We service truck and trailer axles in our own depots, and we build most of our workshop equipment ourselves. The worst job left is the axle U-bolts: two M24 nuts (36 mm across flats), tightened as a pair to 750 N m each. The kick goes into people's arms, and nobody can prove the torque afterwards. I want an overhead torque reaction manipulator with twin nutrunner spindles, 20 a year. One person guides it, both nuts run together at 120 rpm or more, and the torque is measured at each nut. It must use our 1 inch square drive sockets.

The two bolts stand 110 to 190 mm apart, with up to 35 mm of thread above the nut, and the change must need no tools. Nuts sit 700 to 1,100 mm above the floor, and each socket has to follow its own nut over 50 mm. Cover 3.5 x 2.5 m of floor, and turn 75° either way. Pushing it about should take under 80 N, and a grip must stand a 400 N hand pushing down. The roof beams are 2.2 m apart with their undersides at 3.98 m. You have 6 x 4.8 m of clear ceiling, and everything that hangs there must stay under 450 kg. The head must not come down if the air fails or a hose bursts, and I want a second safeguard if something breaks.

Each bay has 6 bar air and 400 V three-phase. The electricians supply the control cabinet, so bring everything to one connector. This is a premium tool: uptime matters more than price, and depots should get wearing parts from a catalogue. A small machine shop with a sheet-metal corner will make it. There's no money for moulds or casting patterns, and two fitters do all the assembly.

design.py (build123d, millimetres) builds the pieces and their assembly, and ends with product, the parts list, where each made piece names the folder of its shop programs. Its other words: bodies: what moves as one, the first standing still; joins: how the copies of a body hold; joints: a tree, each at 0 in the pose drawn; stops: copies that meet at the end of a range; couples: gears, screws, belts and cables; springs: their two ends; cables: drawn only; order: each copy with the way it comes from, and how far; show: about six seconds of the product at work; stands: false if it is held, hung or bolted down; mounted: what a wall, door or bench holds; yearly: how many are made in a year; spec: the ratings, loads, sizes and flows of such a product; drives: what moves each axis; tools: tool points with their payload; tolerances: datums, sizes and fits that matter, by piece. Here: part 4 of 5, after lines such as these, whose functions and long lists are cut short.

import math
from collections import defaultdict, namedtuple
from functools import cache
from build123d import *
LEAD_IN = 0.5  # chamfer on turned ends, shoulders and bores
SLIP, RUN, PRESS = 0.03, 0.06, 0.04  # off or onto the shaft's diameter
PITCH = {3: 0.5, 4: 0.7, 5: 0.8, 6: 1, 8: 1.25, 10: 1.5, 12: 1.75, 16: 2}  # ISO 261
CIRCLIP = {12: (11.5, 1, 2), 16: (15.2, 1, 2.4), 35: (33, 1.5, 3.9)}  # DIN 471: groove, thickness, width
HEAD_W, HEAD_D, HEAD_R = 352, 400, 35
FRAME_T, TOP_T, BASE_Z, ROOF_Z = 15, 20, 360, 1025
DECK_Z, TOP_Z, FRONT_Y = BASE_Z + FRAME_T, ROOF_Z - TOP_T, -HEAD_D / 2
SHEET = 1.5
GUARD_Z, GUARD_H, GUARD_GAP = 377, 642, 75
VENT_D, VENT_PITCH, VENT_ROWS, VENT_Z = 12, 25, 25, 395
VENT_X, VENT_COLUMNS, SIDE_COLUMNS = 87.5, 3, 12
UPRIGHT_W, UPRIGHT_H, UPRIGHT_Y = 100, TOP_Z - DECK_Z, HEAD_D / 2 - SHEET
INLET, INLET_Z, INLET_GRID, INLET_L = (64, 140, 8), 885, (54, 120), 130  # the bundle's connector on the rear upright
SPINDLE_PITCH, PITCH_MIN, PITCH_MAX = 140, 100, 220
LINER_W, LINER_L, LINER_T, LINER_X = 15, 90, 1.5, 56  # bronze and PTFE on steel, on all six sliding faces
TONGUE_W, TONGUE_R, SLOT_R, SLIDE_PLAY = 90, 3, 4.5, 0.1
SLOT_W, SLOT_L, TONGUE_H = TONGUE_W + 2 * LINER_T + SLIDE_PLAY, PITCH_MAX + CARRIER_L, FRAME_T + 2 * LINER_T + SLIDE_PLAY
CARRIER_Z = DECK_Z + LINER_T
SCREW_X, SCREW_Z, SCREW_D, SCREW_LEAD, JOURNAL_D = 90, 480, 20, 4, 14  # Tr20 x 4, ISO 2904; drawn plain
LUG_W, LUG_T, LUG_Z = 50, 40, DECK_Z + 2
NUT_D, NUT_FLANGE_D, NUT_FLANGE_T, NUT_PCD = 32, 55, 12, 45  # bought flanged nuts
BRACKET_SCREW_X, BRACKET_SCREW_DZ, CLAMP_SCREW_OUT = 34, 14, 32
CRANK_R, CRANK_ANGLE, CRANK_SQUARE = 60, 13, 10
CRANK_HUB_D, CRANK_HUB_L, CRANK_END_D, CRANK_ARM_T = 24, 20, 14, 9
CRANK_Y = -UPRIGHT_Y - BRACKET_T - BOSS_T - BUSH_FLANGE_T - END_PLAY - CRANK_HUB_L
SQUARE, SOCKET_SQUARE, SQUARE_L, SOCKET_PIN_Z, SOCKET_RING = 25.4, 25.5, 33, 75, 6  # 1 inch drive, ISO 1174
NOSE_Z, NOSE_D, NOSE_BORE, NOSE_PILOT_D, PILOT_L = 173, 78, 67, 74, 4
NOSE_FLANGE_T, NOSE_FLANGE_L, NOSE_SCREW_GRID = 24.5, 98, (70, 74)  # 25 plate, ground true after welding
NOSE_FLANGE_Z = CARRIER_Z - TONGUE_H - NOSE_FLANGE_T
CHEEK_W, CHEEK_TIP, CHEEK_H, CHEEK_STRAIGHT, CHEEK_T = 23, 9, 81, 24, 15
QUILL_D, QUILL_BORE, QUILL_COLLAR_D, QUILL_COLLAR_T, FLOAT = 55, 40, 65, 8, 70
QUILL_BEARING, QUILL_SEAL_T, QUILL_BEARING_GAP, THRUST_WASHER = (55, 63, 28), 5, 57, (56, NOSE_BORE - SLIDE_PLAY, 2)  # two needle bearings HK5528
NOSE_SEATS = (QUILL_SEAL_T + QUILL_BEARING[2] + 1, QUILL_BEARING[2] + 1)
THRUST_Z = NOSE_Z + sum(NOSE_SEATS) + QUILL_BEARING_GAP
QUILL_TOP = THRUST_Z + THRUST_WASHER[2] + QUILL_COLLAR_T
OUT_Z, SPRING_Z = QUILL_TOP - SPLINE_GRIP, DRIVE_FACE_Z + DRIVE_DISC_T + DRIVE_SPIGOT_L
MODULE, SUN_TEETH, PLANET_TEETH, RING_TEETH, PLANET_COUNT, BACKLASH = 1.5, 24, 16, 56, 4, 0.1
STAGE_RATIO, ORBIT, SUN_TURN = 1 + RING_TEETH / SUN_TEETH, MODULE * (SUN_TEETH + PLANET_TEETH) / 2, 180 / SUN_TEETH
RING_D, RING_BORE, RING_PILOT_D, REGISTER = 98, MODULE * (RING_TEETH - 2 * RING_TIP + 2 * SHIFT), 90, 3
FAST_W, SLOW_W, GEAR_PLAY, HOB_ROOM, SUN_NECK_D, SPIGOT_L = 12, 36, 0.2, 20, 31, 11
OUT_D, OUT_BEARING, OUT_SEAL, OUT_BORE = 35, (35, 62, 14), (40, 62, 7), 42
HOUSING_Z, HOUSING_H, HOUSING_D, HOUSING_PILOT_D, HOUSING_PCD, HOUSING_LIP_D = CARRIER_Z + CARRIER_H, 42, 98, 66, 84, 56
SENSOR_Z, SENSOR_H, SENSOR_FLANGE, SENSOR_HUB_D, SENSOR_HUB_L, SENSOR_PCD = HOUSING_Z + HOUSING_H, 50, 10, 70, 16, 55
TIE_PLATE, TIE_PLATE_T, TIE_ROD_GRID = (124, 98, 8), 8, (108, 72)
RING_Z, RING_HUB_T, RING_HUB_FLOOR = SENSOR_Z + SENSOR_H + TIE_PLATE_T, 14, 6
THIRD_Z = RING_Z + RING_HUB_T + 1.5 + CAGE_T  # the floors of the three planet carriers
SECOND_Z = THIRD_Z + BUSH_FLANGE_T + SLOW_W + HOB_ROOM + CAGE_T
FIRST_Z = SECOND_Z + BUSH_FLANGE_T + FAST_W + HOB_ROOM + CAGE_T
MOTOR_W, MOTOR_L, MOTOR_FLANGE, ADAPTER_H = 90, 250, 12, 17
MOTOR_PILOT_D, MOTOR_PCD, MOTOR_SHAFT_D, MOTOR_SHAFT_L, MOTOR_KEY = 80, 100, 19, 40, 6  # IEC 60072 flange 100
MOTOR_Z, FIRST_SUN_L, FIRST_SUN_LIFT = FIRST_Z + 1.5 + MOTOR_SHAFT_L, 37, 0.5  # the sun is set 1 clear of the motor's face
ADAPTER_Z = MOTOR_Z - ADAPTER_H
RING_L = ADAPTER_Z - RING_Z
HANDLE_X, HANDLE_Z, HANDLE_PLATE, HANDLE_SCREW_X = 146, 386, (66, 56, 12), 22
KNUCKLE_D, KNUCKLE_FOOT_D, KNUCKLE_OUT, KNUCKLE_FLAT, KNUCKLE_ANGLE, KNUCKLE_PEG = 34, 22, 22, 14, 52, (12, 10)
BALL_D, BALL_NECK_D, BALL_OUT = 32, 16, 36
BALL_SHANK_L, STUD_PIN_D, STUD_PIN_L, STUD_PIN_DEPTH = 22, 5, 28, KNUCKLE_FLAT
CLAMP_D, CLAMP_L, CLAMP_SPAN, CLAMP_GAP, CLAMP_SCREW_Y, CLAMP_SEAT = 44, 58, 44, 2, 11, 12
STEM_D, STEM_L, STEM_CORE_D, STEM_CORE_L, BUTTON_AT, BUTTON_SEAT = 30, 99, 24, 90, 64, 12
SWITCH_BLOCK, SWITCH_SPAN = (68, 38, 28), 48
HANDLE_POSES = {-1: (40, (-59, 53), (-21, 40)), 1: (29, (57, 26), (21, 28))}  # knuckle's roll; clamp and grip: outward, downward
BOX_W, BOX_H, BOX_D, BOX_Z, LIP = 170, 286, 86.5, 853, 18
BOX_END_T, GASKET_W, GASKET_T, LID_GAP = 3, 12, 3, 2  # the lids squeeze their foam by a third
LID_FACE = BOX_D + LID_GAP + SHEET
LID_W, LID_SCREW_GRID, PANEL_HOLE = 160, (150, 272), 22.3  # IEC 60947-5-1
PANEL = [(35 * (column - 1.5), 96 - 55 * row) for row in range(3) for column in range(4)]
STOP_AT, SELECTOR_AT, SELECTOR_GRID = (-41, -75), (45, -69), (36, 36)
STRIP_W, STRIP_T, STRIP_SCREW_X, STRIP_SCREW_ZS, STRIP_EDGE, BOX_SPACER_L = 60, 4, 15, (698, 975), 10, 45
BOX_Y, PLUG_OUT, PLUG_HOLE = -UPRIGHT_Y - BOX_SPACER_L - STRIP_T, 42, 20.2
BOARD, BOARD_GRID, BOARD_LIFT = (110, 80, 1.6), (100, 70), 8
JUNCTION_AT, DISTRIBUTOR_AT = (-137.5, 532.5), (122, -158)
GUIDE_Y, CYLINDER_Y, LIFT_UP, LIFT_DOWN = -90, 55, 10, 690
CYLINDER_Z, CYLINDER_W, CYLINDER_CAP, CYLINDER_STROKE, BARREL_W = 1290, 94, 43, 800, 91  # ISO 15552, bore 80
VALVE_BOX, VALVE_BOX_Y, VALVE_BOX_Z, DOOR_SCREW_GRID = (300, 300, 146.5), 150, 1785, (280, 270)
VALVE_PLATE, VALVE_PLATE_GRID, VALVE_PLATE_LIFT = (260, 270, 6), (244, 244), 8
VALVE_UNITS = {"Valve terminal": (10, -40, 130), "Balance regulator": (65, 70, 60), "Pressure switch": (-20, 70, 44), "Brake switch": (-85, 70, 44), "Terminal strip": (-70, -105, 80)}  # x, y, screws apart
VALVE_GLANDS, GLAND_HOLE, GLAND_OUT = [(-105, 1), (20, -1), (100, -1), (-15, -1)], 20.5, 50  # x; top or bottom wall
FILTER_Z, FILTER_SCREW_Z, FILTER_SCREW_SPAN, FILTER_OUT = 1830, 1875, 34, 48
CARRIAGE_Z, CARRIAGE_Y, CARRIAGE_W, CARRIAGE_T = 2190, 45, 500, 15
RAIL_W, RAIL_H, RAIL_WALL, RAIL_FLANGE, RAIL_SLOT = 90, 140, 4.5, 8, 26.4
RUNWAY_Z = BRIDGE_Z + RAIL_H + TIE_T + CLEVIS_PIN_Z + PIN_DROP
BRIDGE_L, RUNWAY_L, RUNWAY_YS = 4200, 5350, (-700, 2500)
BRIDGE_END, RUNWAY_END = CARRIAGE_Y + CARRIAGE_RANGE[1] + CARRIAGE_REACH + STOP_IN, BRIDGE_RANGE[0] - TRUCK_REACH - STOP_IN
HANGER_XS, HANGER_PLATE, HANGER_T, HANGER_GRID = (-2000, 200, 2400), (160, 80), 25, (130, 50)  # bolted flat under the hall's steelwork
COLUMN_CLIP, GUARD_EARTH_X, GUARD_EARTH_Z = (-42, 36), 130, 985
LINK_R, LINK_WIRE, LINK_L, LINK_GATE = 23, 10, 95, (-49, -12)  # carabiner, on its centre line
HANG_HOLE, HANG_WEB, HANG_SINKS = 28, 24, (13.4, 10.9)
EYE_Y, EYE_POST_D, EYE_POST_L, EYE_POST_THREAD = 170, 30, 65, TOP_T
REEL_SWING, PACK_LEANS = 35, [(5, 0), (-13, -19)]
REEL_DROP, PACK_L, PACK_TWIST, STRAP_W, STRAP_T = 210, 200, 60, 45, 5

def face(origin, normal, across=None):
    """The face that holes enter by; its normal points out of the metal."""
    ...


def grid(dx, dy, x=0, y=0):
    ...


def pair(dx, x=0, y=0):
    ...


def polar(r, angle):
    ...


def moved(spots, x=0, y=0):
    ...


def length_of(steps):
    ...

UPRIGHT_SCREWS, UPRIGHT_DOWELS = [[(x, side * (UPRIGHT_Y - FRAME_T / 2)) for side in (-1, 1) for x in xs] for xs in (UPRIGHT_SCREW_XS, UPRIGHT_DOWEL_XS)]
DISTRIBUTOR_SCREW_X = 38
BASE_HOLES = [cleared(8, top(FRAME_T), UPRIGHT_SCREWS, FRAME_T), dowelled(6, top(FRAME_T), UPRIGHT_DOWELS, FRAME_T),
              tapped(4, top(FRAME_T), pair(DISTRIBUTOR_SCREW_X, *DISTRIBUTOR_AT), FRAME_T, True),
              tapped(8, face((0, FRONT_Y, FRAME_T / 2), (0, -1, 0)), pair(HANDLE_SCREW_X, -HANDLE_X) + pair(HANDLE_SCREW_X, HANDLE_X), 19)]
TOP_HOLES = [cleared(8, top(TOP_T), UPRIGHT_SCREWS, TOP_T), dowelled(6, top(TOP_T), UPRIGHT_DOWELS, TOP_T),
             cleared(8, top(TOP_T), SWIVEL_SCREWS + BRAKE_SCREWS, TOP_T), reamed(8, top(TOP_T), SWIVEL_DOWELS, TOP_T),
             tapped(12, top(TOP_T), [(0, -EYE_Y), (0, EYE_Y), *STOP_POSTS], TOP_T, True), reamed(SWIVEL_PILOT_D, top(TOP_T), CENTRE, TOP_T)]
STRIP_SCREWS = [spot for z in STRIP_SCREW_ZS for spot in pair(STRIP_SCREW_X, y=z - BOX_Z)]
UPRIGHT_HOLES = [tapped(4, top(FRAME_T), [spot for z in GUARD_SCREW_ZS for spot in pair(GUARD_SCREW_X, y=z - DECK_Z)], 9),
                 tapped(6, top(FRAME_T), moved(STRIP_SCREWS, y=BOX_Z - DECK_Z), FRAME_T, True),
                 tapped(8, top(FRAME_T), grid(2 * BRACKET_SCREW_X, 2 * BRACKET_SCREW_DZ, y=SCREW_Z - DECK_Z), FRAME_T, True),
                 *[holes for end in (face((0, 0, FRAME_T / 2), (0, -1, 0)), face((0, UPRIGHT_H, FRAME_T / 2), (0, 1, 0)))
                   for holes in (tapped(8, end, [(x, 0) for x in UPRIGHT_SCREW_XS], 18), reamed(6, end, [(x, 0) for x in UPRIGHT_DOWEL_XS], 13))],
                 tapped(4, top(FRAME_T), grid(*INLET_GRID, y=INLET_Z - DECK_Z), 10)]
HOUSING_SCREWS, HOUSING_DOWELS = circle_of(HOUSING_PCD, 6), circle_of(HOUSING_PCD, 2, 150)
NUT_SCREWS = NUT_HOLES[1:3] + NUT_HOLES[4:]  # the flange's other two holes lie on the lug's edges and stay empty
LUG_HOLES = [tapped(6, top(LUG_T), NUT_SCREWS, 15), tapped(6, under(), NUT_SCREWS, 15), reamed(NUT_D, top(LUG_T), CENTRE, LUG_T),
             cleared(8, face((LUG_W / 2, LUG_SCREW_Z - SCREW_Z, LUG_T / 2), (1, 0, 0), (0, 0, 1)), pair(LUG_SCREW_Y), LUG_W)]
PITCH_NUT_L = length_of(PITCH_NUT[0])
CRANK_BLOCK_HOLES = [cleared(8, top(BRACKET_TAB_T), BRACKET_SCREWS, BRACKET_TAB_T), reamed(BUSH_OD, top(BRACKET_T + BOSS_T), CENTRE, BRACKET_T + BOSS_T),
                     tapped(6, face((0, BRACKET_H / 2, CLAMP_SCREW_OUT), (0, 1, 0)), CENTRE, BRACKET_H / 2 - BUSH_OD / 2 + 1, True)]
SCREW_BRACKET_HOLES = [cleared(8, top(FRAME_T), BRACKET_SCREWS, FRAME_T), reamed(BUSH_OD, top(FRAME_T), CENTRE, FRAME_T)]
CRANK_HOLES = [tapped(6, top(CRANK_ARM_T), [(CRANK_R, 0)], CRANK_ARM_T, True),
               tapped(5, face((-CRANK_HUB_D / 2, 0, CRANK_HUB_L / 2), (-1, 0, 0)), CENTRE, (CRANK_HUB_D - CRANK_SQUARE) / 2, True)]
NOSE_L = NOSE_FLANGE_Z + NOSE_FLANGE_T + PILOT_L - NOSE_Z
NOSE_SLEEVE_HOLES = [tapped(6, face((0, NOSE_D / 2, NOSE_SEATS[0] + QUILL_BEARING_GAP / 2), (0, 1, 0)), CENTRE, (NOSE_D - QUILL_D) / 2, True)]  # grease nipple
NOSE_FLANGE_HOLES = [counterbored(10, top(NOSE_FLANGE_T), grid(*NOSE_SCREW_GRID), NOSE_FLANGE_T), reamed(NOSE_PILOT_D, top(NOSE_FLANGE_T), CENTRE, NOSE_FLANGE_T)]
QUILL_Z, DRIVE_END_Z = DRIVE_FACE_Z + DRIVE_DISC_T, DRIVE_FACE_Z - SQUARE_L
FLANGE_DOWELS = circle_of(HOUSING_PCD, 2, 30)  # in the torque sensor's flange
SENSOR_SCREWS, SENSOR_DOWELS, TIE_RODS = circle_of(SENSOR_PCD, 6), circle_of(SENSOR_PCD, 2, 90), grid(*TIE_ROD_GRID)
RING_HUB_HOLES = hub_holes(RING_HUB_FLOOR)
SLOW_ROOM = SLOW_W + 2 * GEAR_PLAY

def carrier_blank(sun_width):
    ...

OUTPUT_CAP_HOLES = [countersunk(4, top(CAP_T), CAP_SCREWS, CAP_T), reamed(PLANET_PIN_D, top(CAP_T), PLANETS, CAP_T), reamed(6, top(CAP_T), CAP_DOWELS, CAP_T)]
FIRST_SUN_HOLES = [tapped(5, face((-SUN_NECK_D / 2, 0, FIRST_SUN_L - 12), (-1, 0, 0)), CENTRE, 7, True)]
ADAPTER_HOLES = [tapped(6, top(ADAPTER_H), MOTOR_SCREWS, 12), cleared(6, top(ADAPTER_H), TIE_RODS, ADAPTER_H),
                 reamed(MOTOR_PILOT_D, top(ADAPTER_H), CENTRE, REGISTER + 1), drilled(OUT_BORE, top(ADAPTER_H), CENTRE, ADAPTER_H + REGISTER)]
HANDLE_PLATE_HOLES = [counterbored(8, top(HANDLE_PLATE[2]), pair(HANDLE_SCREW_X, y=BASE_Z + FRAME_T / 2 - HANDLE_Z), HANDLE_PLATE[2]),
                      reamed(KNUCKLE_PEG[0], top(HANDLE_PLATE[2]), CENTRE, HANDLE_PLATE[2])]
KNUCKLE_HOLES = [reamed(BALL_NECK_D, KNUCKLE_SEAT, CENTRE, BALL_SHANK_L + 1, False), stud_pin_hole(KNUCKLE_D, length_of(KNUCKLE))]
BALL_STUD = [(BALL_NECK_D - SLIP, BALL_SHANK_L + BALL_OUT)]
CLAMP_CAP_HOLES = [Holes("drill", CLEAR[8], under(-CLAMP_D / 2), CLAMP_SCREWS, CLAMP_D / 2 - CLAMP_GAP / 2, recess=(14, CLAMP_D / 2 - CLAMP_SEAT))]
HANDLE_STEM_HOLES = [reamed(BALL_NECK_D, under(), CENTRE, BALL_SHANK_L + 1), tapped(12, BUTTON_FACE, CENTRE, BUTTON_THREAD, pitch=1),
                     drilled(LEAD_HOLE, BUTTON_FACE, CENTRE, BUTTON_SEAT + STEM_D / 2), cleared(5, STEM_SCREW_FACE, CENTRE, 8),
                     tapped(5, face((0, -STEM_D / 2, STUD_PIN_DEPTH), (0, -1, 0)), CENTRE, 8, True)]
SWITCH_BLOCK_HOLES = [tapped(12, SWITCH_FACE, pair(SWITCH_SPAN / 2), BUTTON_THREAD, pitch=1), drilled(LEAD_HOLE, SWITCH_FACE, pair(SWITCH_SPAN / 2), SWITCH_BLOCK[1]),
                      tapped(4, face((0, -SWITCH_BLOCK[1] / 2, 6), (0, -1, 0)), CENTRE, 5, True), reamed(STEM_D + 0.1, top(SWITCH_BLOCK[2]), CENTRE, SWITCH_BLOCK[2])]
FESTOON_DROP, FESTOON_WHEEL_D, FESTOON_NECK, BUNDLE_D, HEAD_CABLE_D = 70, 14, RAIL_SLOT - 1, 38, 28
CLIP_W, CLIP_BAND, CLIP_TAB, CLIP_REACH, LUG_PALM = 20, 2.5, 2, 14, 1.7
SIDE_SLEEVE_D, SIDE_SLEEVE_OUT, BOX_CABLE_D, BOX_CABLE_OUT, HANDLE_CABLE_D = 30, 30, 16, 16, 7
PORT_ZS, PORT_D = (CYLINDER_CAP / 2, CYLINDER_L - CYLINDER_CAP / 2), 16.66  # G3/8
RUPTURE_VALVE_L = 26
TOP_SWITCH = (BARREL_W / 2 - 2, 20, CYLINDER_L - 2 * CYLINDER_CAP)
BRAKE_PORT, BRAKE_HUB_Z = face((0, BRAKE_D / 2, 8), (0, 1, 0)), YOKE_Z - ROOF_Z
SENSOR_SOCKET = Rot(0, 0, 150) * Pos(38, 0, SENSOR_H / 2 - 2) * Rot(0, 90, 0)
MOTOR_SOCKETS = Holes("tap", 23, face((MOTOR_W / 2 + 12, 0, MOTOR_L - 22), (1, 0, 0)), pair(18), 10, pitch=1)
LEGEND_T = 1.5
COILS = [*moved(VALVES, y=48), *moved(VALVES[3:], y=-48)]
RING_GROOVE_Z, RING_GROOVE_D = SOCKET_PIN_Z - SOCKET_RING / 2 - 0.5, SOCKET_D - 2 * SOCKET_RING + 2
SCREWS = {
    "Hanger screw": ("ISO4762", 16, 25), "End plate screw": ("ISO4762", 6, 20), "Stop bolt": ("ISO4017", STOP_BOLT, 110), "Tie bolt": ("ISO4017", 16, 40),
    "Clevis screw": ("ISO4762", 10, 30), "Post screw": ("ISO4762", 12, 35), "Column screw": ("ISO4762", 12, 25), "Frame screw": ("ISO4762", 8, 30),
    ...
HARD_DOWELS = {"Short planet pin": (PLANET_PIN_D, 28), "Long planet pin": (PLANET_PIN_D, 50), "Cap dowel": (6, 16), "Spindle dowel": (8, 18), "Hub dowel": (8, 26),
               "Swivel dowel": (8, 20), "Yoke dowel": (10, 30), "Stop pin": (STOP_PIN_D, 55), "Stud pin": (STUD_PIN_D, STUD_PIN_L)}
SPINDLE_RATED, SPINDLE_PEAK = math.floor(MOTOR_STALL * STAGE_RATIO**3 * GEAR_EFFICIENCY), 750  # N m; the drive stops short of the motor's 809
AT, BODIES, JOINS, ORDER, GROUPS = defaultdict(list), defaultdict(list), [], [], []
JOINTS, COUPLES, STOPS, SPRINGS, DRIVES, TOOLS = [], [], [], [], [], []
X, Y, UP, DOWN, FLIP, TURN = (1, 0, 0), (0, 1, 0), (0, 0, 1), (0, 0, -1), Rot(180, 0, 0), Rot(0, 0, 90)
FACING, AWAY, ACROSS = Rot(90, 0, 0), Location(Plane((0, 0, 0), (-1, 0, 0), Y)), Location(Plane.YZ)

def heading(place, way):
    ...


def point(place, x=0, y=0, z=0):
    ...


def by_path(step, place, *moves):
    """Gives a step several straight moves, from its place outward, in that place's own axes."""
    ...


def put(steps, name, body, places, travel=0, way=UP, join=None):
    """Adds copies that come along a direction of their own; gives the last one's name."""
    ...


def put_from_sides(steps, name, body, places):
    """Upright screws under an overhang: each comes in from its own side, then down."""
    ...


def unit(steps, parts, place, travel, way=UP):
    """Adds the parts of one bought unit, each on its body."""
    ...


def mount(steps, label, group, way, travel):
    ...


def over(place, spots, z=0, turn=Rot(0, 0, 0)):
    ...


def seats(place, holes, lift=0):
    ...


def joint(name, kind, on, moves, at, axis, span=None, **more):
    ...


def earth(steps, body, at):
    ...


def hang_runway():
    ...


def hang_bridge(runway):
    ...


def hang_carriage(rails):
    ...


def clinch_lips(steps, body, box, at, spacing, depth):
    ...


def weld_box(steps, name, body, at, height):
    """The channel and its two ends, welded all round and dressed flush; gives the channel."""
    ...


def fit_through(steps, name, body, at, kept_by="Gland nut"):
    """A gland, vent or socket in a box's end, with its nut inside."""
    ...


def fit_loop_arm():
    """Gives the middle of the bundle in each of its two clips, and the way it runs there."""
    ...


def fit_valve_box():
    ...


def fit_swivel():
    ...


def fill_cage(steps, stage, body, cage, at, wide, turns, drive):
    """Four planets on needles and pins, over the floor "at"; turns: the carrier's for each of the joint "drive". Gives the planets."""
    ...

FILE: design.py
def fit_gears(steps, name, at):
    """From the bearing housing up to the motor; gives the output shaft."""
    slide, out, second, first, rotor = [f"{name} {part}" for part in ("carrier", "spindle", "second stage", "first stage", "rotor")]
    joint(out, "hinge", slide, out, point(at, z=HOUSING_Z), DOWN)
    joint(second, "hinge", out, second, point(at, z=THIRD_Z), DOWN)
    joint(first, "hinge", second, first, point(at, z=SECOND_Z), DOWN)
    joint(rotor, "hinge", slide, rotor, point(at, z=MOTOR_Z), DOWN)

    # bearings, torque sensor and output stage
    lower = []
    housing = put(lower, "Bearing housing", slide, at * Pos(0, 0, HOUSING_Z - PILOT_L))
    bearings = [unit(lower, {"Output bearing outer": slide, "Output bearing inner": out}, at * Pos(0, 0, HOUSING_Z + k * OUT_BEARING[2]), 45) for k in (0, 1)]
    put(lower, "Housing circlip", slide, at * Pos(0, 0, HOUSING_Z + 2 * OUT_BEARING[2]))
    put(lower, "Output seal", slide, at * Pos(0, 0, SENSOR_Z - REGISTER - 0.5 - OUT_SEAL[2]), join=(housing, "press"))
    pinned, hub_at, half = [], at * Pos(0, 0, RING_Z), HARD_DOWELS["Spindle dowel"][1] / 2
    sensor = put(pinned, "Torque sensor", slide, at * Pos(0, 0, SENSOR_Z))  # its H7 holes take the m6 dowels on the bench, with retaining compound
    put(pinned, "Spindle dowel", slide, over(at, FLANGE_DOWELS, SENSOR_Z - half), way=DOWN, join=(sensor, "press"))
    put(pinned, "Hub dowel", slide, over(hub_at, SENSOR_DOWELS, RING_HUB_FLOOR - HARD_DOWELS["Hub dowel"][1]), 30, join=(sensor, "press"))
    put(lower, "Spindle dowel", slide, over(at, HOUSING_DOWELS, HOUSING_Z - half), way=DOWN, join=(housing, "press"))
    mount(lower, "torque sensor", pinned, UP, 22)
    mount(steps, "bearing housing", lower, UP, 30)
    put(steps, "Spindle screw", slide, over(at, HOUSING_SCREWS, SENSOR_Z + SENSOR_FLANGE), 110)
    put(steps, "Tie plate", slide, hub_at * Pos(0, 0, -TIE_PLATE_T))
    put(steps, "Ring hub", slide, hub_at)
    put(steps, "Bracket screw", slide, seats(hub_at, RING_HUB_HOLES[0]), 35)
    cage, shaft_at, cap_at = [], at * Pos(0, 0, OUT_Z), at * Pos(0, 0, THIRD_Z + SLOW_ROOM)
    shaft = put(cage, "Output shaft", out, shaft_at)
    put(cage, "Flanged bush", out, at * Pos(0, 0, THIRD_Z), 55, join=(shaft, "press"))
    planets = fill_cage(cage, f"{name} third", out, shaft, at * Pos(0, 0, THIRD_Z), True, 1, out)
    put(cage, "Cap dowel", out, seats(cap_at, OUTPUT_CAP_HOLES[2], -HARD_DOWELS["Cap dowel"][1]), join=(shaft, "press"))
    put(cage, "Output cap", out, cap_at)
    put(cage, "Cap screw", out, seats(cap_at, OUTPUT_CAP_HOLES[0]))
    mount(steps, "output cage", cage, UP, THIRD_Z - OUT_Z + 10)
    JOINS.extend(join for outer, inner in bearings for join in ([outer, housing, "press"], [inner, shaft, "press"]))
    put(steps, "Shaft circlip", out, at * Pos(0, 0, HOUSING_Z - CIRCLIP[OUT_D][1]), HOUSING_Z - OUT_Z + 5, DOWN)  # through the carrier's open bore

    # ring and the two faster stages; each carrier's joint counts from the carrier under it
    put(steps, "Ring gear", slide, hub_at, 80)
    turns = STAGE_RATIO / (STAGE_RATIO - 1)
    for stage, body, drive, ratio, floor, width in (("Second", second, out, STAGE_RATIO - 1, SECOND_Z, SLOW_W), ("First", first, second, STAGE_RATIO, FIRST_Z, FAST_W)):
        cage, floor_at = [], at * Pos(0, 0, floor)
        carrier = put(cage, f"{stage} carrier", body, floor_at * Pos(0, 0, -length_of(carrier_blank(width))) * Rot(0, 0, SUN_TURN))
        COUPLES.append({"follows": body, "drive": drive, "ratio": ratio, "between": [carrier, planets[0]], "planet": True})
        if width == SLOW_W:
            put(cage, "Flanged bush", body, floor_at, join=(carrier, "press"))
        planets = fill_cage(cage, f"{name} {stage.lower()}", body, carrier, floor_at, False, turns, body)
        cap = put(cage, "Carrier cap", body, floor_at * Pos(0, 0, FAST_W + 2 * GEAR_PLAY))
        JOINS.extend([cap, f"Short planet pin-{len(AT['Short planet pin']) - k}", "press"] for k in range(PLANET_COUNT))
        mount(steps, "cage", cage, UP, RING_L)

    # motor
    motor, sun_at, adapter_at = [], at * Pos(0, 0, FIRST_Z + FIRST_SUN_LIFT) * Rot(0, 0, SUN_TURN), at * Pos(0, 0, ADAPTER_Z)
    motor_parts = unit(motor, {"Servo motor": slide, "Servo rotor": rotor}, at * Pos(0, 0, MOTOR_Z), 20)
    AT["Servo rotor"][-1] *= Rot(0, 0, SUN_TURN)
    sun = put(motor, "First sun", rotor, sun_at, 45, DOWN)
    put(motor, "Set screw", rotor, seats(sun_at, FIRST_SUN_HOLES[0], SCREWS["Set screw"][2] - (SUN_NECK_D - MOTOR_SHAFT_D) / 2))
    put(steps, "Motor adapter", slide, adapter_at)
    put(steps, "Gearbox tie rod", slide, over(at, TIE_RODS, RING_Z - TIE_PLATE_T + SCREWS["Gearbox tie rod"][2]))
    put(steps, "Tie rod nut", slide, seats(adapter_at, ADAPTER_HOLES[1]))
    mount(steps, "motor", motor, UP, 50)
    put_from_sides(steps, "Motor screw", slide, seats(adapter_at, ADAPTER_HOLES[0], MOTOR_FLANGE))
    put(steps, "Motor plug", slide, seats(at * Pos(0, 0, MOTOR_Z), MOTOR_SOCKETS))
    put(steps, "Sensor plug", slide, at * Pos(0, 0, SENSOR_Z) * SENSOR_SOCKET)
    COUPLES.append({"follows": rotor, "drive": first, "ratio": turns * STAGE_RATIO, "between": [sun, planets[0]], "planet": True})
    DRIVES.append({"joint": out, "by": motor_parts, "rated": SPINDLE_RATED, "peak": SPINDLE_PEAK, "speed": 900, "brake": False})
    return shaft


def fit_spindle(steps, name, side):
    at, (slide, out, quill) = Pos(0, side * SPINDLE_PITCH / 2, 0), [f"{name} {part}" for part in ("carrier", "spindle", "float")]
    joint(slide, "slide", "head", slide, point(at, z=DECK_Z), (0, side, 0))
    shaft = fit_gears(steps, name, at)
    joint(quill, "slide", out, quill, point(at, z=QUILL_TOP), UP, (0, FLOAT))

    # nose, quill and socket from below
    nose, sleeve_at, flange_at = [], at * Pos(0, 0, NOSE_Z), at * Pos(0, 0, NOSE_FLANGE_Z + NOSE_FLANGE_T) * FLIP
    sleeve = put(nose, "Nose sleeve", slide, sleeve_at)
    flange = put(nose, "Nose flange", slide, flange_at, 35, DOWN, (sleeve, "weld"))  # fillet welds
    for turn in (0, 180):
        cheek = put(nose, "Nose cheek", slide, at * Rot(0, 0, turn) * Pos(NOSE_D / 2, CHEEK_T / 2, NOSE_FLANGE_Z) * FACING, 30, X, (sleeve, "weld"))
        JOINS.append([cheek, flange, "weld"])
    put(nose, "Liner", slide, over(flange_at * FLIP, pair(LINER_X)), join=(flange, "glue"))
    put(nose, "Quill bearing", slide, sleeve_at * Pos(0, 0, NOSE_SEATS[0] + QUILL_BEARING_GAP), NOSE_L, join=(sleeve, "press"))
    put(nose, "Quill bearing", slide, sleeve_at * Pos(0, 0, NOSE_SEATS[0] - QUILL_BEARING[2]), 40, DOWN, (sleeve, "press"))
    put(nose, "Quill seal", slide, sleeve_at * Pos(0, 0, LEAD_IN), way=DOWN, join=(sleeve, "press"))
    put(nose, "Grease nipple", slide, seats(sleeve_at, NOSE_SLEEVE_HOLES[0]))
    washer = put(nose, "Thrust washer", slide, at * Pos(0, 0, THRUST_Z), NOSE_L, join=(sleeve, "glue"))  # retaining compound
    sprung = []
    drive_end = put(sprung, "Drive end", quill, at * Pos(0, 0, DRIVE_END_Z))
    slider = put(sprung, "Quill", quill, at * Pos(0, 0, QUILL_Z), 100, join=(drive_end, "weld"))  # the weld fills the bevel all round, before hardening, and is ground flush
    mount(nose, "quill", sprung, UP, BASE_Z)
    spring = put(nose, "Float spring", quill, at * Pos(0, 0, SPRING_Z), BASE_Z - SPRING_Z + 10)
    mount(steps, "nose", nose, DOWN, 160)
    put(steps, "Nose screw", slide, seats(flange_at, NOSE_FLANGE_HOLES[0]), 50)
    socket = put(steps, "Socket", quill, at, 35, DOWN)
    put(steps, "Socket pin", quill, at * Pos(-RING_GROOVE_D / 2, 0, SOCKET_PIN_Z) * ACROSS, 70)
    put(steps, "Socket ring", quill, at * Pos(0, 0, SOCKET_PIN_Z), 80, DOWN)
    SPRINGS.append({"copy": spring, "from": [quill, point(at, z=SPRING_Z)], "to": [out, point(at, z=OUT_Z)]})
    STOPS.extend([{"joint": quill, "at": 0, "between": [slider, washer]}, {"joint": quill, "at": FLOAT, "between": [drive_end, shaft]}])
    TOOLS.append({"on": socket, "at": point(at), "payload_kg": 0.2})  # a nut in the socket


def lined_carrier(slide, at):
    """A liner on each side of the tongue, and one under each shoulder."""
    steps = []
    carrier = put(steps, "Spindle carrier", slide, at)
    put(steps, "Liner", slide, over(at, pair(LINER_X), 0, FLIP), join=(carrier, "glue"))
    put(steps, "Liner", slide, [at * Rot(0, 0, turn) * Pos(TONGUE_W / 2, 0, -TONGUE_H / 2) * Rot(0, 90, 0) for turn in (0, 180)], join=(carrier, "glue"))
    return steps


def build_frame():
    steps, base = [], Pos(0, 0, BASE_Z)
    plate = put(steps, "Base plate", "head", base)
    put(steps, "Frame dowel", "head", seats(base, BASE_HOLES[1], -13), join=(plate, "press"))
    drive, along = [], Pos(SCREW_X, CRANK_Y, SCREW_Z) * Rot(0, -CRANK_ANGLE, 0) * Rot(-90, 0, 0)
    lead_screw = put(drive, "Pitch screw", "crank", along)
    turns = [(pitch - SPINDLE_PITCH) / 2 / SCREW_LEAD * 360 for pitch in (PITCH_MIN, PITCH_MAX)]
    for name, side, hand in SPINDLES:
        slide, lug_at = f"{name} carrier", Pos(SCREW_X, side * SPINDLE_PITCH / 2 + LUG_T / 2, SCREW_Z) * FACING
        mount(steps, "carrier", lined_carrier(slide, Pos(0, side * SPINDLE_PITCH / 2, CARRIER_Z)), UP, 25)
        put(drive, "Nut lug", slide, lug_at, 250, (0, 0, -side))
        nut_at = lug_at * Location(LUG_HOLES[side > 0].plane) * Pos(0, 0, NUT_FLANGE_T - PITCH_NUT_L)
        bronze = put(drive, f"{hand} hand nut", slide, nut_at, 250)
        put(drive, "Clamp screw", slide, over(nut_at, NUT_SCREWS, PITCH_NUT_L))
        COUPLES.append({"follows": slide, "drive": "pitch", "ratio": SCREW_LEAD / 360, "between": [bronze, lead_screw], "left": hand == "Left"})
    mount(steps, "pitch screw", drive, X, 30)
    for (name, _, _), lug_at in zip(SPINDLES, AT["Nut lug"]):
        put(steps, "Lug screw", f"{name} carrier", seats(lug_at, LUG_HOLES[3]))
    joint("pitch", "hinge", "head", "crank", (SCREW_X, 0, SCREW_Z), Y, turns, after={"clamp": LEVER_TURN}, holds_by=["Clamping lever-1", lead_screw])
    STOPS.extend([{"joint": "pitch", "at": turns[0], "between": ["Spindle carrier-1", "Spindle carrier-2"]}, {"joint": "pitch", "at": turns[1], "between": ["Spindle carrier-1", plate]}])
    for name, side, _ in SPINDLES:
        fit_spindle(steps, name, side)

    rear, rear_at = [], Pos(SCREW_X, UPRIGHT_Y - FRAME_T, SCREW_Z) * FACING
    bracket = put(rear, "Screw bracket", "head", rear_at)
    put(rear, "Flanged bush", "head", seats(rear_at, SCREW_BRACKET_HOLES[1]), join=(bracket, "press"))
    mount(steps, "screw bracket", rear, Y, 25)
    put(steps, "Upright", "head", Rot(0, 0, 180) * REAR_UPRIGHT, way=Y)
    wired = []
    put(wired, "Upright", "head", REAR_UPRIGHT)
    put(wired, "Inlet socket", "head", INLET_AT)
    put(wired, "Nut screw", "head", over(INLET_AT, grid(*INLET_GRID), INLET[2]))
    earth(wired, "head", REAR_UPRIGHT * Pos(*UPRIGHT_HOLES[1].spots[2]) * Rot(0, 180, 0))
    mount(steps, "rear upright", wired, UP, 22)
    put(steps, "Frame screw", "head", over(base, UPRIGHT_SCREWS, 0, FLIP))
    put(steps, "Bracket screw", "head", seats(rear_at, SCREW_BRACKET_HOLES[0]))
    front, front_at = [], Pos(SCREW_X, -UPRIGHT_Y, SCREW_Z) * FACING
    block = put(front, "Crank block", "head", front_at)
    put(front, "Flanged bush", "head", [*seats(front_at, CRANK_BLOCK_HOLES[1]), front_at * FLIP], join=(block, "press"))
    mount(steps, "crank block", front, (0, -1, 0), 90)
    put(steps, "Bracket screw", "head", seats(front_at, CRANK_BLOCK_HOLES[0]))
    put(steps, "Crank", "crank", along, 25, DOWN)
    put(steps, "Set screw", "crank", seats(along, CRANK_HOLES[1], SCREWS["Set screw"][2] - (CRANK_HUB_D - CRANK_SQUARE + RUN) / 2))
    put(steps, "Crank handle", "crank", along * Pos(CRANK_R, 0, 0) * FLIP)
    return steps


def aim(outward, downward):
    reach, drop = polar(1, downward)
    ahead, aside = polar(reach, outward)
    return Vector(aside, -ahead, -drop)


def fit_handle(side):
    roll, clamp_aim, grip_aim = HANDLE_POSES[side]
    group, plate_at = [], Pos(side * HANDLE_X, FRONT_Y, HANDLE_Z) * FACING
    knuckle_at = plate_at * Pos(0, 0, HANDLE_PLATE[2] - KNUCKLE_PEG[1]) * Rot(0, 0, 90 - side * (90 + roll))
    plate = put(group, "Handle plate", "head", plate_at)
    knuckle = put(group, "Knuckle", "head", knuckle_at, join=(plate, "weld"))  # fillet weld round the foot
    mount(ORDER, "handle plate", group, (0, -1, 0), 20)
    put(ORDER, "Handle screw", "head", seats(plate_at, HANDLE_PLATE_HOLES[0]), 32)
    first = put(ORDER, "Ball stud", "head", seats(knuckle_at, KNUCKLE_HOLES[0], -BALL_SHANK_L), BALL_SHANK_L + 2)
    put(ORDER, "Stud pin", "head", seats(knuckle_at, KNUCKLE_HOLES[1], -(KNUCKLE_D + STUD_PIN_L) / 2), KNUCKLE_D, join=(knuckle, "press"))
    ball, link, way = Vector(point(AT["Ball stud"][-1], z=length_of(BALL_STUD))), aim(*clamp_aim), aim(*grip_aim)
    upward = Vector(-0.3 if side > 0 else 0.2, 0, 1)
    handle, stem_at = [], Location(Plane(ball + link * CLAMP_SPAN + way * BALL_OUT, upward - way * upward.dot(way), way))
    rolled = stem_at * Rot(0, 0, 90 * (side < 0))  # the left one's screw points down
    stem = put(handle, "Handle stem", "head", rolled)
    second = put(handle, "Ball stud", "head", seats(rolled, HANDLE_STEM_HOLES[0], -BALL_SHANK_L), BALL_SHANK_L + 2)
    put(handle, "Stem screw", "head", seats(rolled, HANDLE_STEM_HOLES[3]))
    if side < 0:
        block_at = stem_at * Pos(0, 0, BUTTON_AT - SWITCH_BLOCK[2] / 2) * Rot(0, 0, -90)
        put(handle, "Switch block", "head", block_at, 150)
        put(handle, "Block set screw", "head", seats(block_at, SWITCH_BLOCK_HOLES[2]))
        put(handle, "Handle button", "head", seats(block_at, SWITCH_BLOCK_HOLES[0]))
    else:
        put(handle, "Handle button", "head", seats(stem_at, HANDLE_STEM_HOLES[1]))
    put(handle, "Grip", "head", stem_at * Pos(0, 0, STEM_L), STEM_CORE_L + 2, join=(stem, "press"))
    split_way = Vector(0.5, -1, 0.5) if side < 0 else Vector(0, -0.3, 1)
    clamp_at = Location(Plane(ball + link * CLAMP_SPAN / 2, link, split_way - link * split_way.dot(link)))
    halves = [put(ORDER, "Ball clamp", "head", clamp_at, way=DOWN)]
    mount(ORDER, "handle", handle, heading(clamp_at, UP), 25)
    halves.append(put(ORDER, "Clamp cap", "head", clamp_at * FLIP, way=DOWN))
    put(ORDER, "Bracket screw", "head", seats(clamp_at * FLIP, CLAMP_CAP_HOLES[0]), 35)
    JOINS.extend([half, stud, "clamp"] for half in halves for stud in (first, second))
    return stem_at

def fit_button_box():
    group, at = [], BUTTON_BOX
    box = weld_box(group, "Button box", "head", at, BOX_H)
    put(group, "Box strip", "head", at * Pos(0, 0, -STRIP_T), way=DOWN, join=(box, "weld"))  # stitch welds
    clinch_lips(group, "head", box, at, LID_SCREW_GRID, BOX_D)
    put(group, "Standoff", "head", over(at, grid(*BOARD_GRID)), 10, DOWN, (box, "press"))
    put(group, "Terminal board", "head", at * Pos(0, 0, BOARD_LIFT), BOX_D)
    put(group, "Lid screw", "head", over(at, grid(*BOARD_GRID), BOARD_LIFT + BOARD[2]))
    put(ORDER, "Box spacer", "head", over(at, STRIP_SCREWS, -STRIP_T - BOX_SPACER_L))
    mount(ORDER, "button box", group, (0, -1, 0), 20)
    put(ORDER, "Long M6 screw", "head", over(at, STRIP_SCREWS[:2]) + over(at, STRIP_SCREWS[2:], SHEET))
    outlet = at * Location(face((0, -BOX_H / 2, PLUG_OUT), (0, -1, 0)))
    fit_through(ORDER, "Box socket", "head", outlet)
    put(ORDER, "Box plug", "head", outlet * Pos(0, 0, 8))

    lid, lid_at, front = [], at * Pos(0, 0, BOX_D + LID_GAP), at * Pos(0, 0, LID_FACE)
    sheet = put(lid, "Button lid", "head", lid_at)
    put(lid, "Lid gasket", "head", lid_at, way=DOWN, join=(sheet, "glue"))
    for k, place in enumerate(over(front, PANEL)):
        if k in CONTROLS:
            unit(lid, dict.fromkeys(("Legend holder", "Legend label"), "head"), place, 5)
            unit(lid, dict.fromkeys(CONTROLS[k], "head"), place * Pos(0, 0, LEGEND_T), 45)
    put(lid, "Blanking plug", "head", over(front, [spot for k, spot in enumerate(PANEL) if k not in CONTROLS]))
    stop_at, selector_at = front * Pos(*STOP_AT, 1), front * Pos(*SELECTOR_AT)
    put(lid, "Stop disc", "head", front * Pos(*STOP_AT))
    unit(lid, dict.fromkeys(("Stop body", "Stop head"), "head"), stop_at, 20)
    put(lid, "Panel nut", "head", over(front, [*PANEL, STOP_AT], -SHEET, FLIP), 45)
    put(lid, "Stop contacts", "head", stop_at, way=DOWN)
    put(lid, "Selector body", "head", selector_at, way=DOWN)
    put(lid, "Selector plate", "head", selector_at)
    put(lid, "Cap screw", "head", over(selector_at, grid(*SELECTOR_GRID), 4))
    put(lid, "Selector dial", "head", selector_at)
    put(lid, "Selector knob", "head", selector_at, join=("Selector body-1", "press"))
    mount(ORDER, "lid", lid, (0, -1, 0), 60)
    put(ORDER, "Lid screw", "head", over(front, grid(*LID_SCREW_GRID)))


def earthed_guard(name, side):
    group, lug_at = [], Location(face((side * GUARD_EARTH_X, UPRIGHT_Y, GUARD_EARTH_Z), (0, -1, 0), DOWN))
    put(group, name, "head", Pos(0, 0, GUARD_Z))
    put(group, "Earth stud", "head", lug_at * Pos(0, 0, -SHEET) * FLIP)
    put(group, "Earth lug", "head", lug_at)
    put(group, "Earth nut", "head", lug_at * Pos(0, 0, LUG_PALM))
    return group


def dress_head():
    roof = Pos(0, 0, TOP_Z)
    put(ORDER, "Frame dowel", "head", seats(roof, TOP_HOLES[1], -TOP_T - 11), 35, join=("Top plate-1", "press"))
    mount(ORDER, "frame", build_frame(), DOWN, 30)
    put(ORDER, "Roof screw", "head", seats(roof, TOP_HOLES[0]))
    mount(ORDER, "left guard", earthed_guard("Left guard", -1), (-1, 0, 0), 150)
    right = earthed_guard("Right guard", 1)
    put(right, "Side connector", "head", JUNCTION)
    inside = over(JUNCTION, [(0, -VENT_PITCH / 2), (0, VENT_PITCH / 2)], -SHEET, FLIP)
    put(right, "Large washer", "head", inside)
    put(right, "Connector screw", "head", [at * Pos(0, 0, 2) for at in inside])
    mount(ORDER, "right guard", right, X, 150)
    put(ORDER, "Guard screw", "head", [seat for at in AT["Upright"] for seat in seats(at, UPRIGHT_HOLES[0], SHEET)])
    lever_at = Pos(SCREW_X, -UPRIGHT_Y - CLAMP_SCREW_OUT, SCREW_Z + (JOURNAL_D - RUN) / 2 + 25)
    lever = put(ORDER, "Clamping lever", "clamp", lever_at, 30)
    joint("clamp", "screw", "head", "clamp", point(lever_at), UP, (0, LEVER_TURN), pitch=PITCH[6])  # lifted off its ratchet it goes on
    STOPS.append({"joint": "clamp", "at": LEVER_TURN, "between": [lever, "Right guard-1"]})
    put(ORDER, "Inlet plug", "head", INLET_AT)
    below = Pos(*DISTRIBUTOR_AT, BASE_Z) * FLIP
    put(ORDER, "Distributor", "head", below)
    put(ORDER, "Block screw", "head", over(below, pair(DISTRIBUTOR_SCREW_X), 14))


def tie_cables():
    for name, guard, at in [("Guard tie", "Left", Pos(VENT_PITCH / 2 - VENT_X, FRONT_Y, VENT_Z + 4 * VENT_PITCH)), ("Guard tie", "Right", Pos(VENT_X - VENT_PITCH / 2, FRONT_Y, VENT_Z + 9 * VENT_PITCH)),
                            ("Cable tie", "Right", Pos(VENT_X - VENT_PITCH, FRONT_Y, VENT_Z + 1.5 * VENT_PITCH) * Rot(0, 90, 0)),
                            *[("Sleeve tie", "Right", Pos(HEAD_W / 2, (1 - SIDE_COLUMNS / 2) * VENT_PITCH, VENT_Z + row * VENT_PITCH) * TURN) for row in (20, 16)]]:
        ORDER.append({"put": [put([], name, "head", at, join=(f"{guard} guard-1", "tie"))], "in_place": "tied"})


def fit_arrester(side, swing, sink, lean):
    """Gives the reel's mouth and the shock pack's top, x across the webbing."""
    hook = Pos(0, CARRIAGE_Y + side * (CARRIAGE_W - HANG_WEB) / 2, CARRIAGE_Z + CARRIAGE_T) * Rot(0, swing, 0) * Pos(0, 0, -sink) * Rot(0, 0, -90 * side)
    hook = Pos(0.3 * CARRIAGE_T * math.tan(math.radians(swing)), 0, 0) * hook
    eye_z = ROOF_Z + EYE_POST_L * (side < 0)
    if side < 0:
        put(ORDER, "Eye post", "head", Pos(0, -EYE_Y, ROOF_Z - EYE_POST_THREAD))
    eye = put(ORDER, "Eye bolt", "head", Pos(0, side * EYE_Y, eye_z) * TURN, 25)
    link = Pos(0, side * EYE_Y, eye_z + 42 - LINK_WIRE / 2) * Rot(lean[0], 0, 0) * Pos(0, 0, LINK_R) * Rot(0, lean[1], 0) * Pos(0, 0, LINK_L - 2 * LINK_R) * Rot(0, 0, 90 + 90 * side)
    for body, at, anchor, parts, through_gate, off_anchor in (
            ("carriage", hook, "Carriage plate-1", ("Arrester eye", "Arrester reel"), [(0, 0, 25), (70, 0, 0)], [(0, 0, 38), (-80, 0, 0)]),
            ("head", link, eye, ("Strap loop", "Shock pack"), [(0, 0, -30), (70, 0, 0)], [(0, 0, -18), (-15, 0, -2), (-21, 0, -3), (-40, 0, 50)])):
        group = []
        clip = put(group, "Carabiner", body, at, join=(anchor, "linked"))
        JOINS.append([unit(group, dict.fromkeys(parts, body), at, 0)[0], clip, "linked"])
        by_path(group[-1], at, *through_gate)
        if at is link:
            group[-1]["turn"] = {"at": point(at), "axis": heading(at, Y), "angle": 90}
        mount(ORDER, "carabiner", group, UP, 0)
        by_path(ORDER[-1], at, *off_anchor)
        put(ORDER, "Carabiner gate", body, at, 14, Y)
    return hook * Pos(0, 0, -20 - REEL_DROP) * Rot(0, 0, 90 * side), link * Pos(0, 0, PACK_L) * Rot(0, 0, PACK_TWIST)


SPINDLES, LEVER_TURN = [("front", -1, "Right"), ("rear", 1, "Left")], 36.7
CONTROLS = {0: ("Red lamp", "Red lens"), 3: ("Reset button", "Reset cap"), 4: ("Green lamp", "Green lens"), 5: ("Green lamp", "Green lens")}
SUPPLY = Pos(RUNWAY_END + RUNWAY_L - 30, RUNWAY_YS[0] + 200, RUNWAY_Z + RAIL_H + HANGER_T)
REAR_UPRIGHT = Pos(0, UPRIGHT_Y - FRAME_T, DECK_Z) * AWAY
CYLINDER, INLET_AT = Pos(0, CYLINDER_Y, CYLINDER_Z), Pos(0, UPRIGHT_Y, INLET_Z) * AWAY
VALVE_AT, FILTER = Pos(0, VALVE_BOX_Y, VALVE_BOX_Z) * AWAY, Pos(VALVE_BOX[0] / 2 + FILTER_OUT, VALVE_BOX_Y + GLAND_OUT, FILTER_Z)
BUTTON_BOX, JUNCTION = Pos(0, BOX_Y, BOX_Z) * FACING, Pos(HEAD_W / 2, *JUNCTION_AT) * ACROSS

BRIDGE_RAILS, RUNWAY_HOOKS = hang_bridge(hang_runway())
BRIDGE_HOOKS, BUNDLE_CLIPS = hang_carriage(BRIDGE_RAILS)
fit_swivel()
dress_head()
LOOP_CLIPS = fit_loop_arm()
fit_valve_box()
fit_button_box()
LEFT_STEM, RIGHT_STEM = fit_handle(-1), fit_handle(1)
tie_cables()
STRAP_ENDS = [fit_arrester(*arrester) for arrester in zip((-1, 1), (0, REEL_SWING), HANG_SINKS, PACK_LEANS)]


# ---------------------------------------------------------------- cables, hoses and webbing

SLEEVE, HOSE, BLACK_LEAD, GREY_LEAD = "#8e8c8a fabric", "#1c6fb8 plastic", "black rubber", "#77787a plastic"


def via(body, *points):
    return [[body, list(p)] for p in points]


def end(body, at, way):
    return [[body, list(at), list(way)]]


def cable(d, finish, *runs):
    return {"d": d, "finish": finish, "through": [p for run in runs for p in run]}


def coils(hooks, way):
    """A round loop from each hook to the next, which pulls out to 1350; way: how the bundle crosses a hook."""
    run = end(*hooks[0], way)
    for (_, a), (body, b) in zip(hooks, hooks[1:]):
        for k in range(1, 6):
            rise, aside = polar(COIL_R, 60 * k)
            run += via(body, point(Pos(Vector(a) + (Vector(b) - Vector(a)) * k / 6 + Vector(way) * aside), z=rise - COIL_R))
        run += end(body, b, way)
    return run


def earth_wire(lug, body, start, *points):
    return cable(4, "#8fae22 plastic", start, via(body, *points), end(body, point(lug, 14, 0, 2.8), heading(lug, LEFT)))


def webbing(*stations):
    """A strap that its reel pays out; stations: a body and a place whose x lies across it."""
    cords = range(-STRAP_W // 2 + STRAP_T // 2 + 1, STRAP_W // 2, STRAP_T - 1)
    return [cable(STRAP_T, "#18181c fabric", *[via(body, point(at, x)) for body, at in stations]) for x in cords]


COIL_R, LEFT = 215, (-1, 0, 0)


def inlet(x, z):
    """A lead from the back of the bundle's connector, through the rear upright's window."""
    return end("head", (x / 2, UPRIGHT_Y + INLET[2] / 2, INLET_Z + z), (0, -1, 0)) + via("head", (x, UPRIGHT_Y - FRAME_T - 3, INLET_Z + z))


def spindle_cables(name, side):
    slide, at = f"{name} carrier", Pos(0, side * SPINDLE_PITCH / 2, 0)
    plugs, sensor = seats(at * Pos(0, 0, MOTOR_Z), MOTOR_SOCKETS, 42), at * Pos(0, 0, SENSOR_Z) * SENSOR_SOCKET * Pos(0, 0, 42)
    y = side * SPINDLE_PITCH / 2
    return [*[cable(d, finish, inlet(12, z - 12 * side), via("head", (55, 170, INLET_Z + z + 10 - 12 * side), (112, 160, 970 - 8 * side), (125, (150 + y + dy) / 2, 980 - 8 * side)),
                    via(slide, (152, y + dy, 945)), end(slide, point(plug_end), LEFT))
              for d, finish, dy, z, plug_end in zip((11, 8), ("#e06a10 plastic", "#2f8a3c plastic"), (-18, 18), (38, -10), plugs)],
            cable(6, BLACK_LEAD, inlet(-12, -35 + 5 * side), via("head", (-50, 171, 840 + 5 * side), (-105, 150, 780), (-120, y + 55, 680)),
                  via(slide, (-110, y + 62, 530)), end(slide, point(sensor), heading(sensor, DOWN)))]


def box_wires(name, spot, depth, terminals):
    """One wire from each pin of a plug on the board to a terminal on the back of a device."""
    x, y = BOARD_PLUGS[name]
    return [cable(1.5, "#27408b plastic", end("head", point(BUTTON_BOX, x + PLUG_PITCH * (k - (len(terminals) - 1) / 2), y, BOARD_LIFT + BOARD[2]), (0, -1, 0)),
                  end("head", point(BUTTON_BOX, *terminal, LID_FACE - depth), (0, -1, 0))) for k, terminal in enumerate(moved(terminals, *spot))]


def valve_point(x, y, z):
    return point(VALVE_AT, x, y, SHEET + VALVE_PLATE_LIFT + VALVE_PLATE[2] + z)


def through_gland(k, way, dx=0, dy=0):
    x, wall = VALVE_GLANDS[k]
    zs = [VALVE_BOX_Z + wall * (VALVE_BOX[1] / 2 + out) for out in (-14, 24)]
    return [p for z in sorted(zs, reverse=way == DOWN) for p in end("carriage", (x + dx, VALVE_BOX_Y + GLAND_OUT + dy, z), way)]


PLUG_PITCH = 2.5  # JST XH
BOARD_PLUGS = {"power lamp": (-39, 31), "first lamp": (-26, 31), "second lamp": (-13, 31), "reset": (32, 31), "stop": (-36, -31), "selector": (34, -31), "cabinet": (-1, -31)}
(FRONT_REEL, FRONT_PACK), (REAR_REEL, REAR_PACK) = STRAP_ENDS

# Supplies, all from the cabinet, where each has its breaker, through the supply connector, the sleeved bundle, its service loop and the head's connector:
#   servo power, 3 x 400 V, 6 A rated and 26 A peak for each motor, from its own drive: orange 4 x 2.5 mm2 cable with earth, M23 plug;
#   resolver and winding thermistor to the same drive: green cable, M23 plug; torque sensor, 10 V, 30 mA: black cable, M12 plug;
#   earth, 6 mm2: a lug of its own, on bare metal, on the bridge, the carriage, the head and each guard;
#   control, 24 V, 1 A: side sleeve, side connector, wrapped cable, terminal board with its fuse (lamps, reset, selector);
#     handle buttons through the distributor; valve coils, both pressure switches and top switch through the terminal strip;
#   stop button: two NC contacts through the board to the cabinet's stop relay, which shuts the lift valve at once;
#     the drives let the torque down, and after a fixed delay the relay cuts them and the dump valve.
# Air, 6 bar: filter regulator, dump valve, and from that
#   the balance regulator (3.3 bar) or the throttled lift valve, as the float valve chooses, then the blocking valve, the rupture valve and the cylinder's rod side;
#   the blocking valve's pilot, so that the head is held on a stop or when the air fails; the rupture valve holds it if the hose bursts;
#   the brake valve and, through the service loop, the swivel brake: start applies it at any angle, and the spindles wait for its pressure switch.
CABLES = [
    cable(BUNDLE_D, SLEEVE, end("runway", point(SUPPLY, z=-130), DOWN), coils(RUNWAY_HOOKS, (0, -1, 0)),
          via("bridge", (375, -860, 2420), (415, -975, 2310), (340, -1040, 2225)), coils(BRIDGE_HOOKS, LEFT),
          via("carriage", (105, -500, 2120), (105, -410, 1880), (170, -330, 1700), (215, -230, 1715), (200, -160, 1870), (185, -150, 2090)),
          *[end("carriage", at, LEFT) for at in BUNDLE_CLIPS[:2]],
          via("carriage", (-165, -195, 2125), (-220, -230, 2000), (-240, -230, 1850), (-215, -218, 1650), (-145, -190, 1490)), end("carriage", BUNDLE_CLIPS[2], X)),
    # along the loop arm; the free loop from its tip to the head's connector pays out the lift and the swivel
    cable(HEAD_CABLE_D, BLACK_LEAD, end("carriage", BUNDLE_CLIPS[2], X), via("carriage", (45, -138, 1446), (84, -75, 1475), (86, 40, 1522), (72, 140, 1528)), end("carriage", *LOOP_CLIPS[0]),
          via("carriage", (118, 330, 1555), (135, 410, 1605), (152, 480, 1590)), end("carriage", LOOP_CLIPS[1][0], DOWN), via("carriage", (175, 512, 1200), (172, 512, 900)),
          via("lift", (168, 510, 580), (145, 500, 470), (88, 478, 432), (30, 455, 475)), via("head", (5, 445, 600), (0, 435, 780)), end("head", point(INLET_AT, z=INLET_L), (0, -1, 0))),
    cable(6, HOSE, inlet(0, 48), via("head", (8, 172, 950), (60, 150, 975), (92, 135, 1010), (78, 150, 1050), (30, 150, 1038)), end("head", point(Pos(0, 0, ROOF_Z) * Location(BRAKE_PORT), z=14), (0, -1, 0))),
    *spindle_cables("front", -1), *spindle_cables("rear", 1),
    *[earth_wire(lug, body, start, *points) for lug, (body, start, *points) in zip(AT["Earth lug"], [
        ("bridge", via("bridge", (375, -860, 2420)), (270, -820, 2446)), ("carriage", via("carriage", (-165, -195, 2125)), (-152, -140, 2178)), ("head", inlet(-6, 52), (10, 174, 945), (50, 176, 955)),
        ("head", inlet(-12, -10), (-50, 172, 860), (-100, 175, 820), (-128, 188, 900)), ("head", inlet(12, -48), (55, 174, 825), (105, 182, 810), (128, 190, 900))])],
    # control cables: out of the head's top, over the right guard to the side connector and on to the button box, and down to the distributor
    cable(8, BLACK_LEAD, inlet(-12, 50), via("head", (-8, 168, 965), (30, 120, 990), (70, -100, 992), (74, -142, 1040), (48, -148, 1110), (50, -152, 1165), (95, -178, 1120), (145, -207, 1045), (192, -200, 990),
          (212, -170, 958), (200, -135, 985)), end("head", (197, -130, 940), DOWN)),
    cable(HANDLE_CABLE_D, BLACK_LEAD, inlet(-12, 38), via("head", (-22, 165, 950), (10, 110, 980), (80, -90, 982), (84, -130, 1040), (45, -144, 1130), (-10, -146, 1168), (-65, -140, 1115), (-90, -130, 1040), (-105, -140, 800)),
          end("head", point(AT["Guard tie"][0], y=SHEET + HANDLE_CABLE_D / 2), DOWN), via("head", (-95, -165, 440), (-120, -120, 400), (-122, -125, 356), (-85, -172, 354), (40, -176, 354)), end("head", (DISTRIBUTOR_AT[0] - 45, DISTRIBUTOR_AT[1] - 9, BASE_Z - 7), X)),
    cable(SIDE_SLEEVE_D, SLEEVE, via("head", (197, -130, 940)), *[end("head", point(at, y=-SIDE_SLEEVE_OUT), DOWN) for at in AT["Sleeve tie"]], via("head", (205, -140, 700), (194, -140, 610)),
          end("head", point(JUNCTION, 0, 28, 17), DOWN)),
    cable(BOX_CABLE_D, BLACK_LEAD, end("head", point(JUNCTION, -18, -14, 17), (0, -1, 0)), via("head", (176, -208, 492), (132, -224, 436), (96, -226, 420)),
          end("head", point(AT["Cable tie"][0], y=-BOX_CABLE_OUT), (-0.96, 0, 0.28)), via("head", (32, -230, 455), (12, -250, 500), (4, -268, 585)), end("head", (0, BOX_Y - PLUG_OUT, BOX_Z - BOX_H / 2 - 38), UP)),
    # handle leads
    *[cable(5, GREY_LEAD, end("head", point(LEFT_STEM, 7, y, BUTTON_AT), heading(LEFT_STEM, (-1, 0, 0))), end("head", point(LEFT_STEM, -22, y, BUTTON_AT), heading(LEFT_STEM, (-1, 0, 0))),
            via("head", (-175, -270, 300), (-150, -240, 334), (-128, -205, 330), (-75, -182, 346), (55, -180, 346), (85, -180, 326)), end("head", (DISTRIBUTOR_AT[0] + x, DISTRIBUTOR_AT[1], BASE_Z - 22), UP))
      for x, y in ((-20, -SWITCH_SPAN / 2), (0, SWITCH_SPAN / 2))],
    cable(5, BLACK_LEAD, end("head", point(RIGHT_STEM, 0, 0, BUTTON_AT), heading(RIGHT_STEM, (-1, 0, 0))), end("head", point(RIGHT_STEM, -16, 0, BUTTON_AT), heading(RIGHT_STEM, (-1, 0, 0))),
          via("head", point(RIGHT_STEM, -26, 0, 30), (208, -272, 308), (185, -235, 330), (165, -190, 326)), end("head", (DISTRIBUTOR_AT[0] + 20, DISTRIBUTOR_AT[1], BASE_Z - 22), UP)),
    # inside the button box
    *[wire for name, k in (("power lamp", 0), ("reset", 3), ("first lamp", 4), ("second lamp", 5)) for wire in box_wires(name, PANEL[k], 31.5, pair(6))],
    *box_wires("stop", STOP_AT, 46, grid(10, 24)), *box_wires("selector", SELECTOR_AT, 39, grid(24, 24)),
    cable(7, GREY_LEAD, end("head", point(BUTTON_BOX, *BOARD_PLUGS["cabinet"], BOARD_LIFT + BOARD[2]), (0, -1, 0)), end("head", point(BUTTON_BOX, 0, 10 - BOX_H / 2, PLUG_OUT), DOWN)),
    # air: supply, manifold, balance regulator and back, lift cylinder, pilot, brake
    cable(10, HOSE, via("carriage", (-220, -230, 2000), (-160, -238, 1810), (-100, -240, 1682), (-42, -235, 1650), (58, -150, 1720), (184, 0, 1800), (270, 110, 1805), (290, 175, 1822)), end("carriage", point(FILTER, 53), LEFT)),
    cable(10, HOSE, end("carriage", point(FILTER, -57), LEFT), via("carriage", valve_point(-95, 0, 28)), end("carriage", valve_point(-46, -40, 15), LEFT)),
    cable(10, HOSE, end("carriage", valve_point(66, -22, 15), LEFT), via("carriage", valve_point(120, 24, 16)), end("carriage", valve_point(87, 70, 18), X)),
    cable(10, HOSE, end("carriage", valve_point(62, 48, 15), DOWN), end("carriage", valve_point(56, -10, 15), DOWN)),
    cable(4, HOSE, via("carriage", valve_point(43, 70, 27), valve_point(-5, 70, 27))),
    cable(10, HOSE, end("carriage", valve_point(66, -56, 15), LEFT), via("carriage", valve_point(108, -30, 34), valve_point(110, 60, 42)), through_gland(0, UP),
          via("carriage", (-80, 160, 2015), (-85, 120, 1950), (-148, 120, 1750), (-166, 110, 1560), (-150, 80, 1390)), end("carriage", point(CYLINDER, -CYLINDER_W / 2 - RUPTURE_VALVE_L - 22, 0, PORT_ZS[0]), X)),
    cable(4, HOSE, end("carriage", valve_point(-4, -70, 15), DOWN), through_gland(3, DOWN, -3), via("carriage", (-30, 170, 1500), (-55, 130, 1370), (-84, 105, 1318)),
          end("carriage", point(CYLINDER, -CYLINDER_W / 2 - RUPTURE_VALVE_L - 14, 9, PORT_ZS[0]), (0, -1, 0))),
    cable(6, HOSE, end("carriage", valve_point(-30, -73, 45), DOWN), through_gland(1, DOWN), via("carriage", (40, 170, 1565), (72, 140, 1528))),
    cable(4, HOSE, end("carriage", valve_point(-30, -10, 15), UP), end("carriage", valve_point(-85, 55, 27), UP)),
    # 24 V in the valve box
    cable(9, GREY_LEAD, via("carriage", (86, 40, 1522), (100, 140, 1545), (102, 190, 1580)), through_gland(2, UP), end("carriage", valve_point(-90, -116, 18), UP)),
    cable(3, BLACK_LEAD, end("carriage", point(CYLINDER * Pos(TOP_SWITCH), 2), X), via("carriage", (70, 90, 2000), (72, 110, 1620), (10, 165, 1575)), through_gland(3, UP, 3), end("carriage", valve_point(-45, -116, 18), UP)),
    *[cable(3, BLACK_LEAD, end("carriage", valve_point(-100 + 10 * k, -105, 26), Y), via("carriage", valve_point((x - 70) / 2, (y - 105) / 2, 100)), end("carriage", valve_point(x, y, z), (0, -1, 0)))
      for k, (x, y, z) in enumerate([*[(*VALVE_UNITS[name][:2], 44) for name in ("Brake switch", "Pressure switch")], *[(*spot, 74) for spot in moved(COILS, *VALVE_UNITS["Valve terminal"][:2])]])],
    # arrester straps
    *webbing(("carriage", FRONT_REEL), ("carriage", FRONT_REEL * Pos(0, 0, -60)), ("carriage", Pos(0, -198, 1560) * Rot(0, 0, 75)), ("head", FRONT_PACK)),
    *webbing(("carriage", REAR_REEL), ("carriage", REAR_REEL * Pos(0, 0, -40)), ("carriage", Pos(-160, 270, 1900) * Rot(0, 0, -90)), ("carriage", Pos(-156, 255, 1635) * Rot(0, 0, -90)), ("head", REAR_PACK)),
]


# ---------------------------------------------------------------- pieces

BLACK_PAINT, BLACKENED = "#1d1e21 paint", "blackened steel"
BALL_SPLINE = "ball spline 40, solid shaft with machined ends and three keyed nuts, 940 N m static each"
LIFT_CYLINDER = "ISO air cylinder 80 x 800, low friction, rear eye, with a 24 V reed switch, 3016 N at 6 bar"
BRAKE = "multi-disc holding brake applied by its own ring air cylinder, through bore 108, 1900 N m at 6 bar, spring release"
FILTER_REGULATOR = "filter regulator G1/4 with mist separator, bracket and 10 mm fittings, 10 bar"
INLET_CONNECTOR = "heavy-duty modular connector, size 24, bulkhead housing and latched hood: power 40 A, signal and air modules"
TAPER_BEARING, BALL_BEARING = "taper roller bearing 32008, 40 x 68 x 19", "sealed ball bearing 6007, 35 x 62 x 14, 2RS, clearance C4"
HARD_DOWEL, PLANET_PIN = "hardened dowel pin ISO 8734 {} x {}, 60 HRC", "hardened dowel pin {} x {}, ground to h5, 60 HRC"
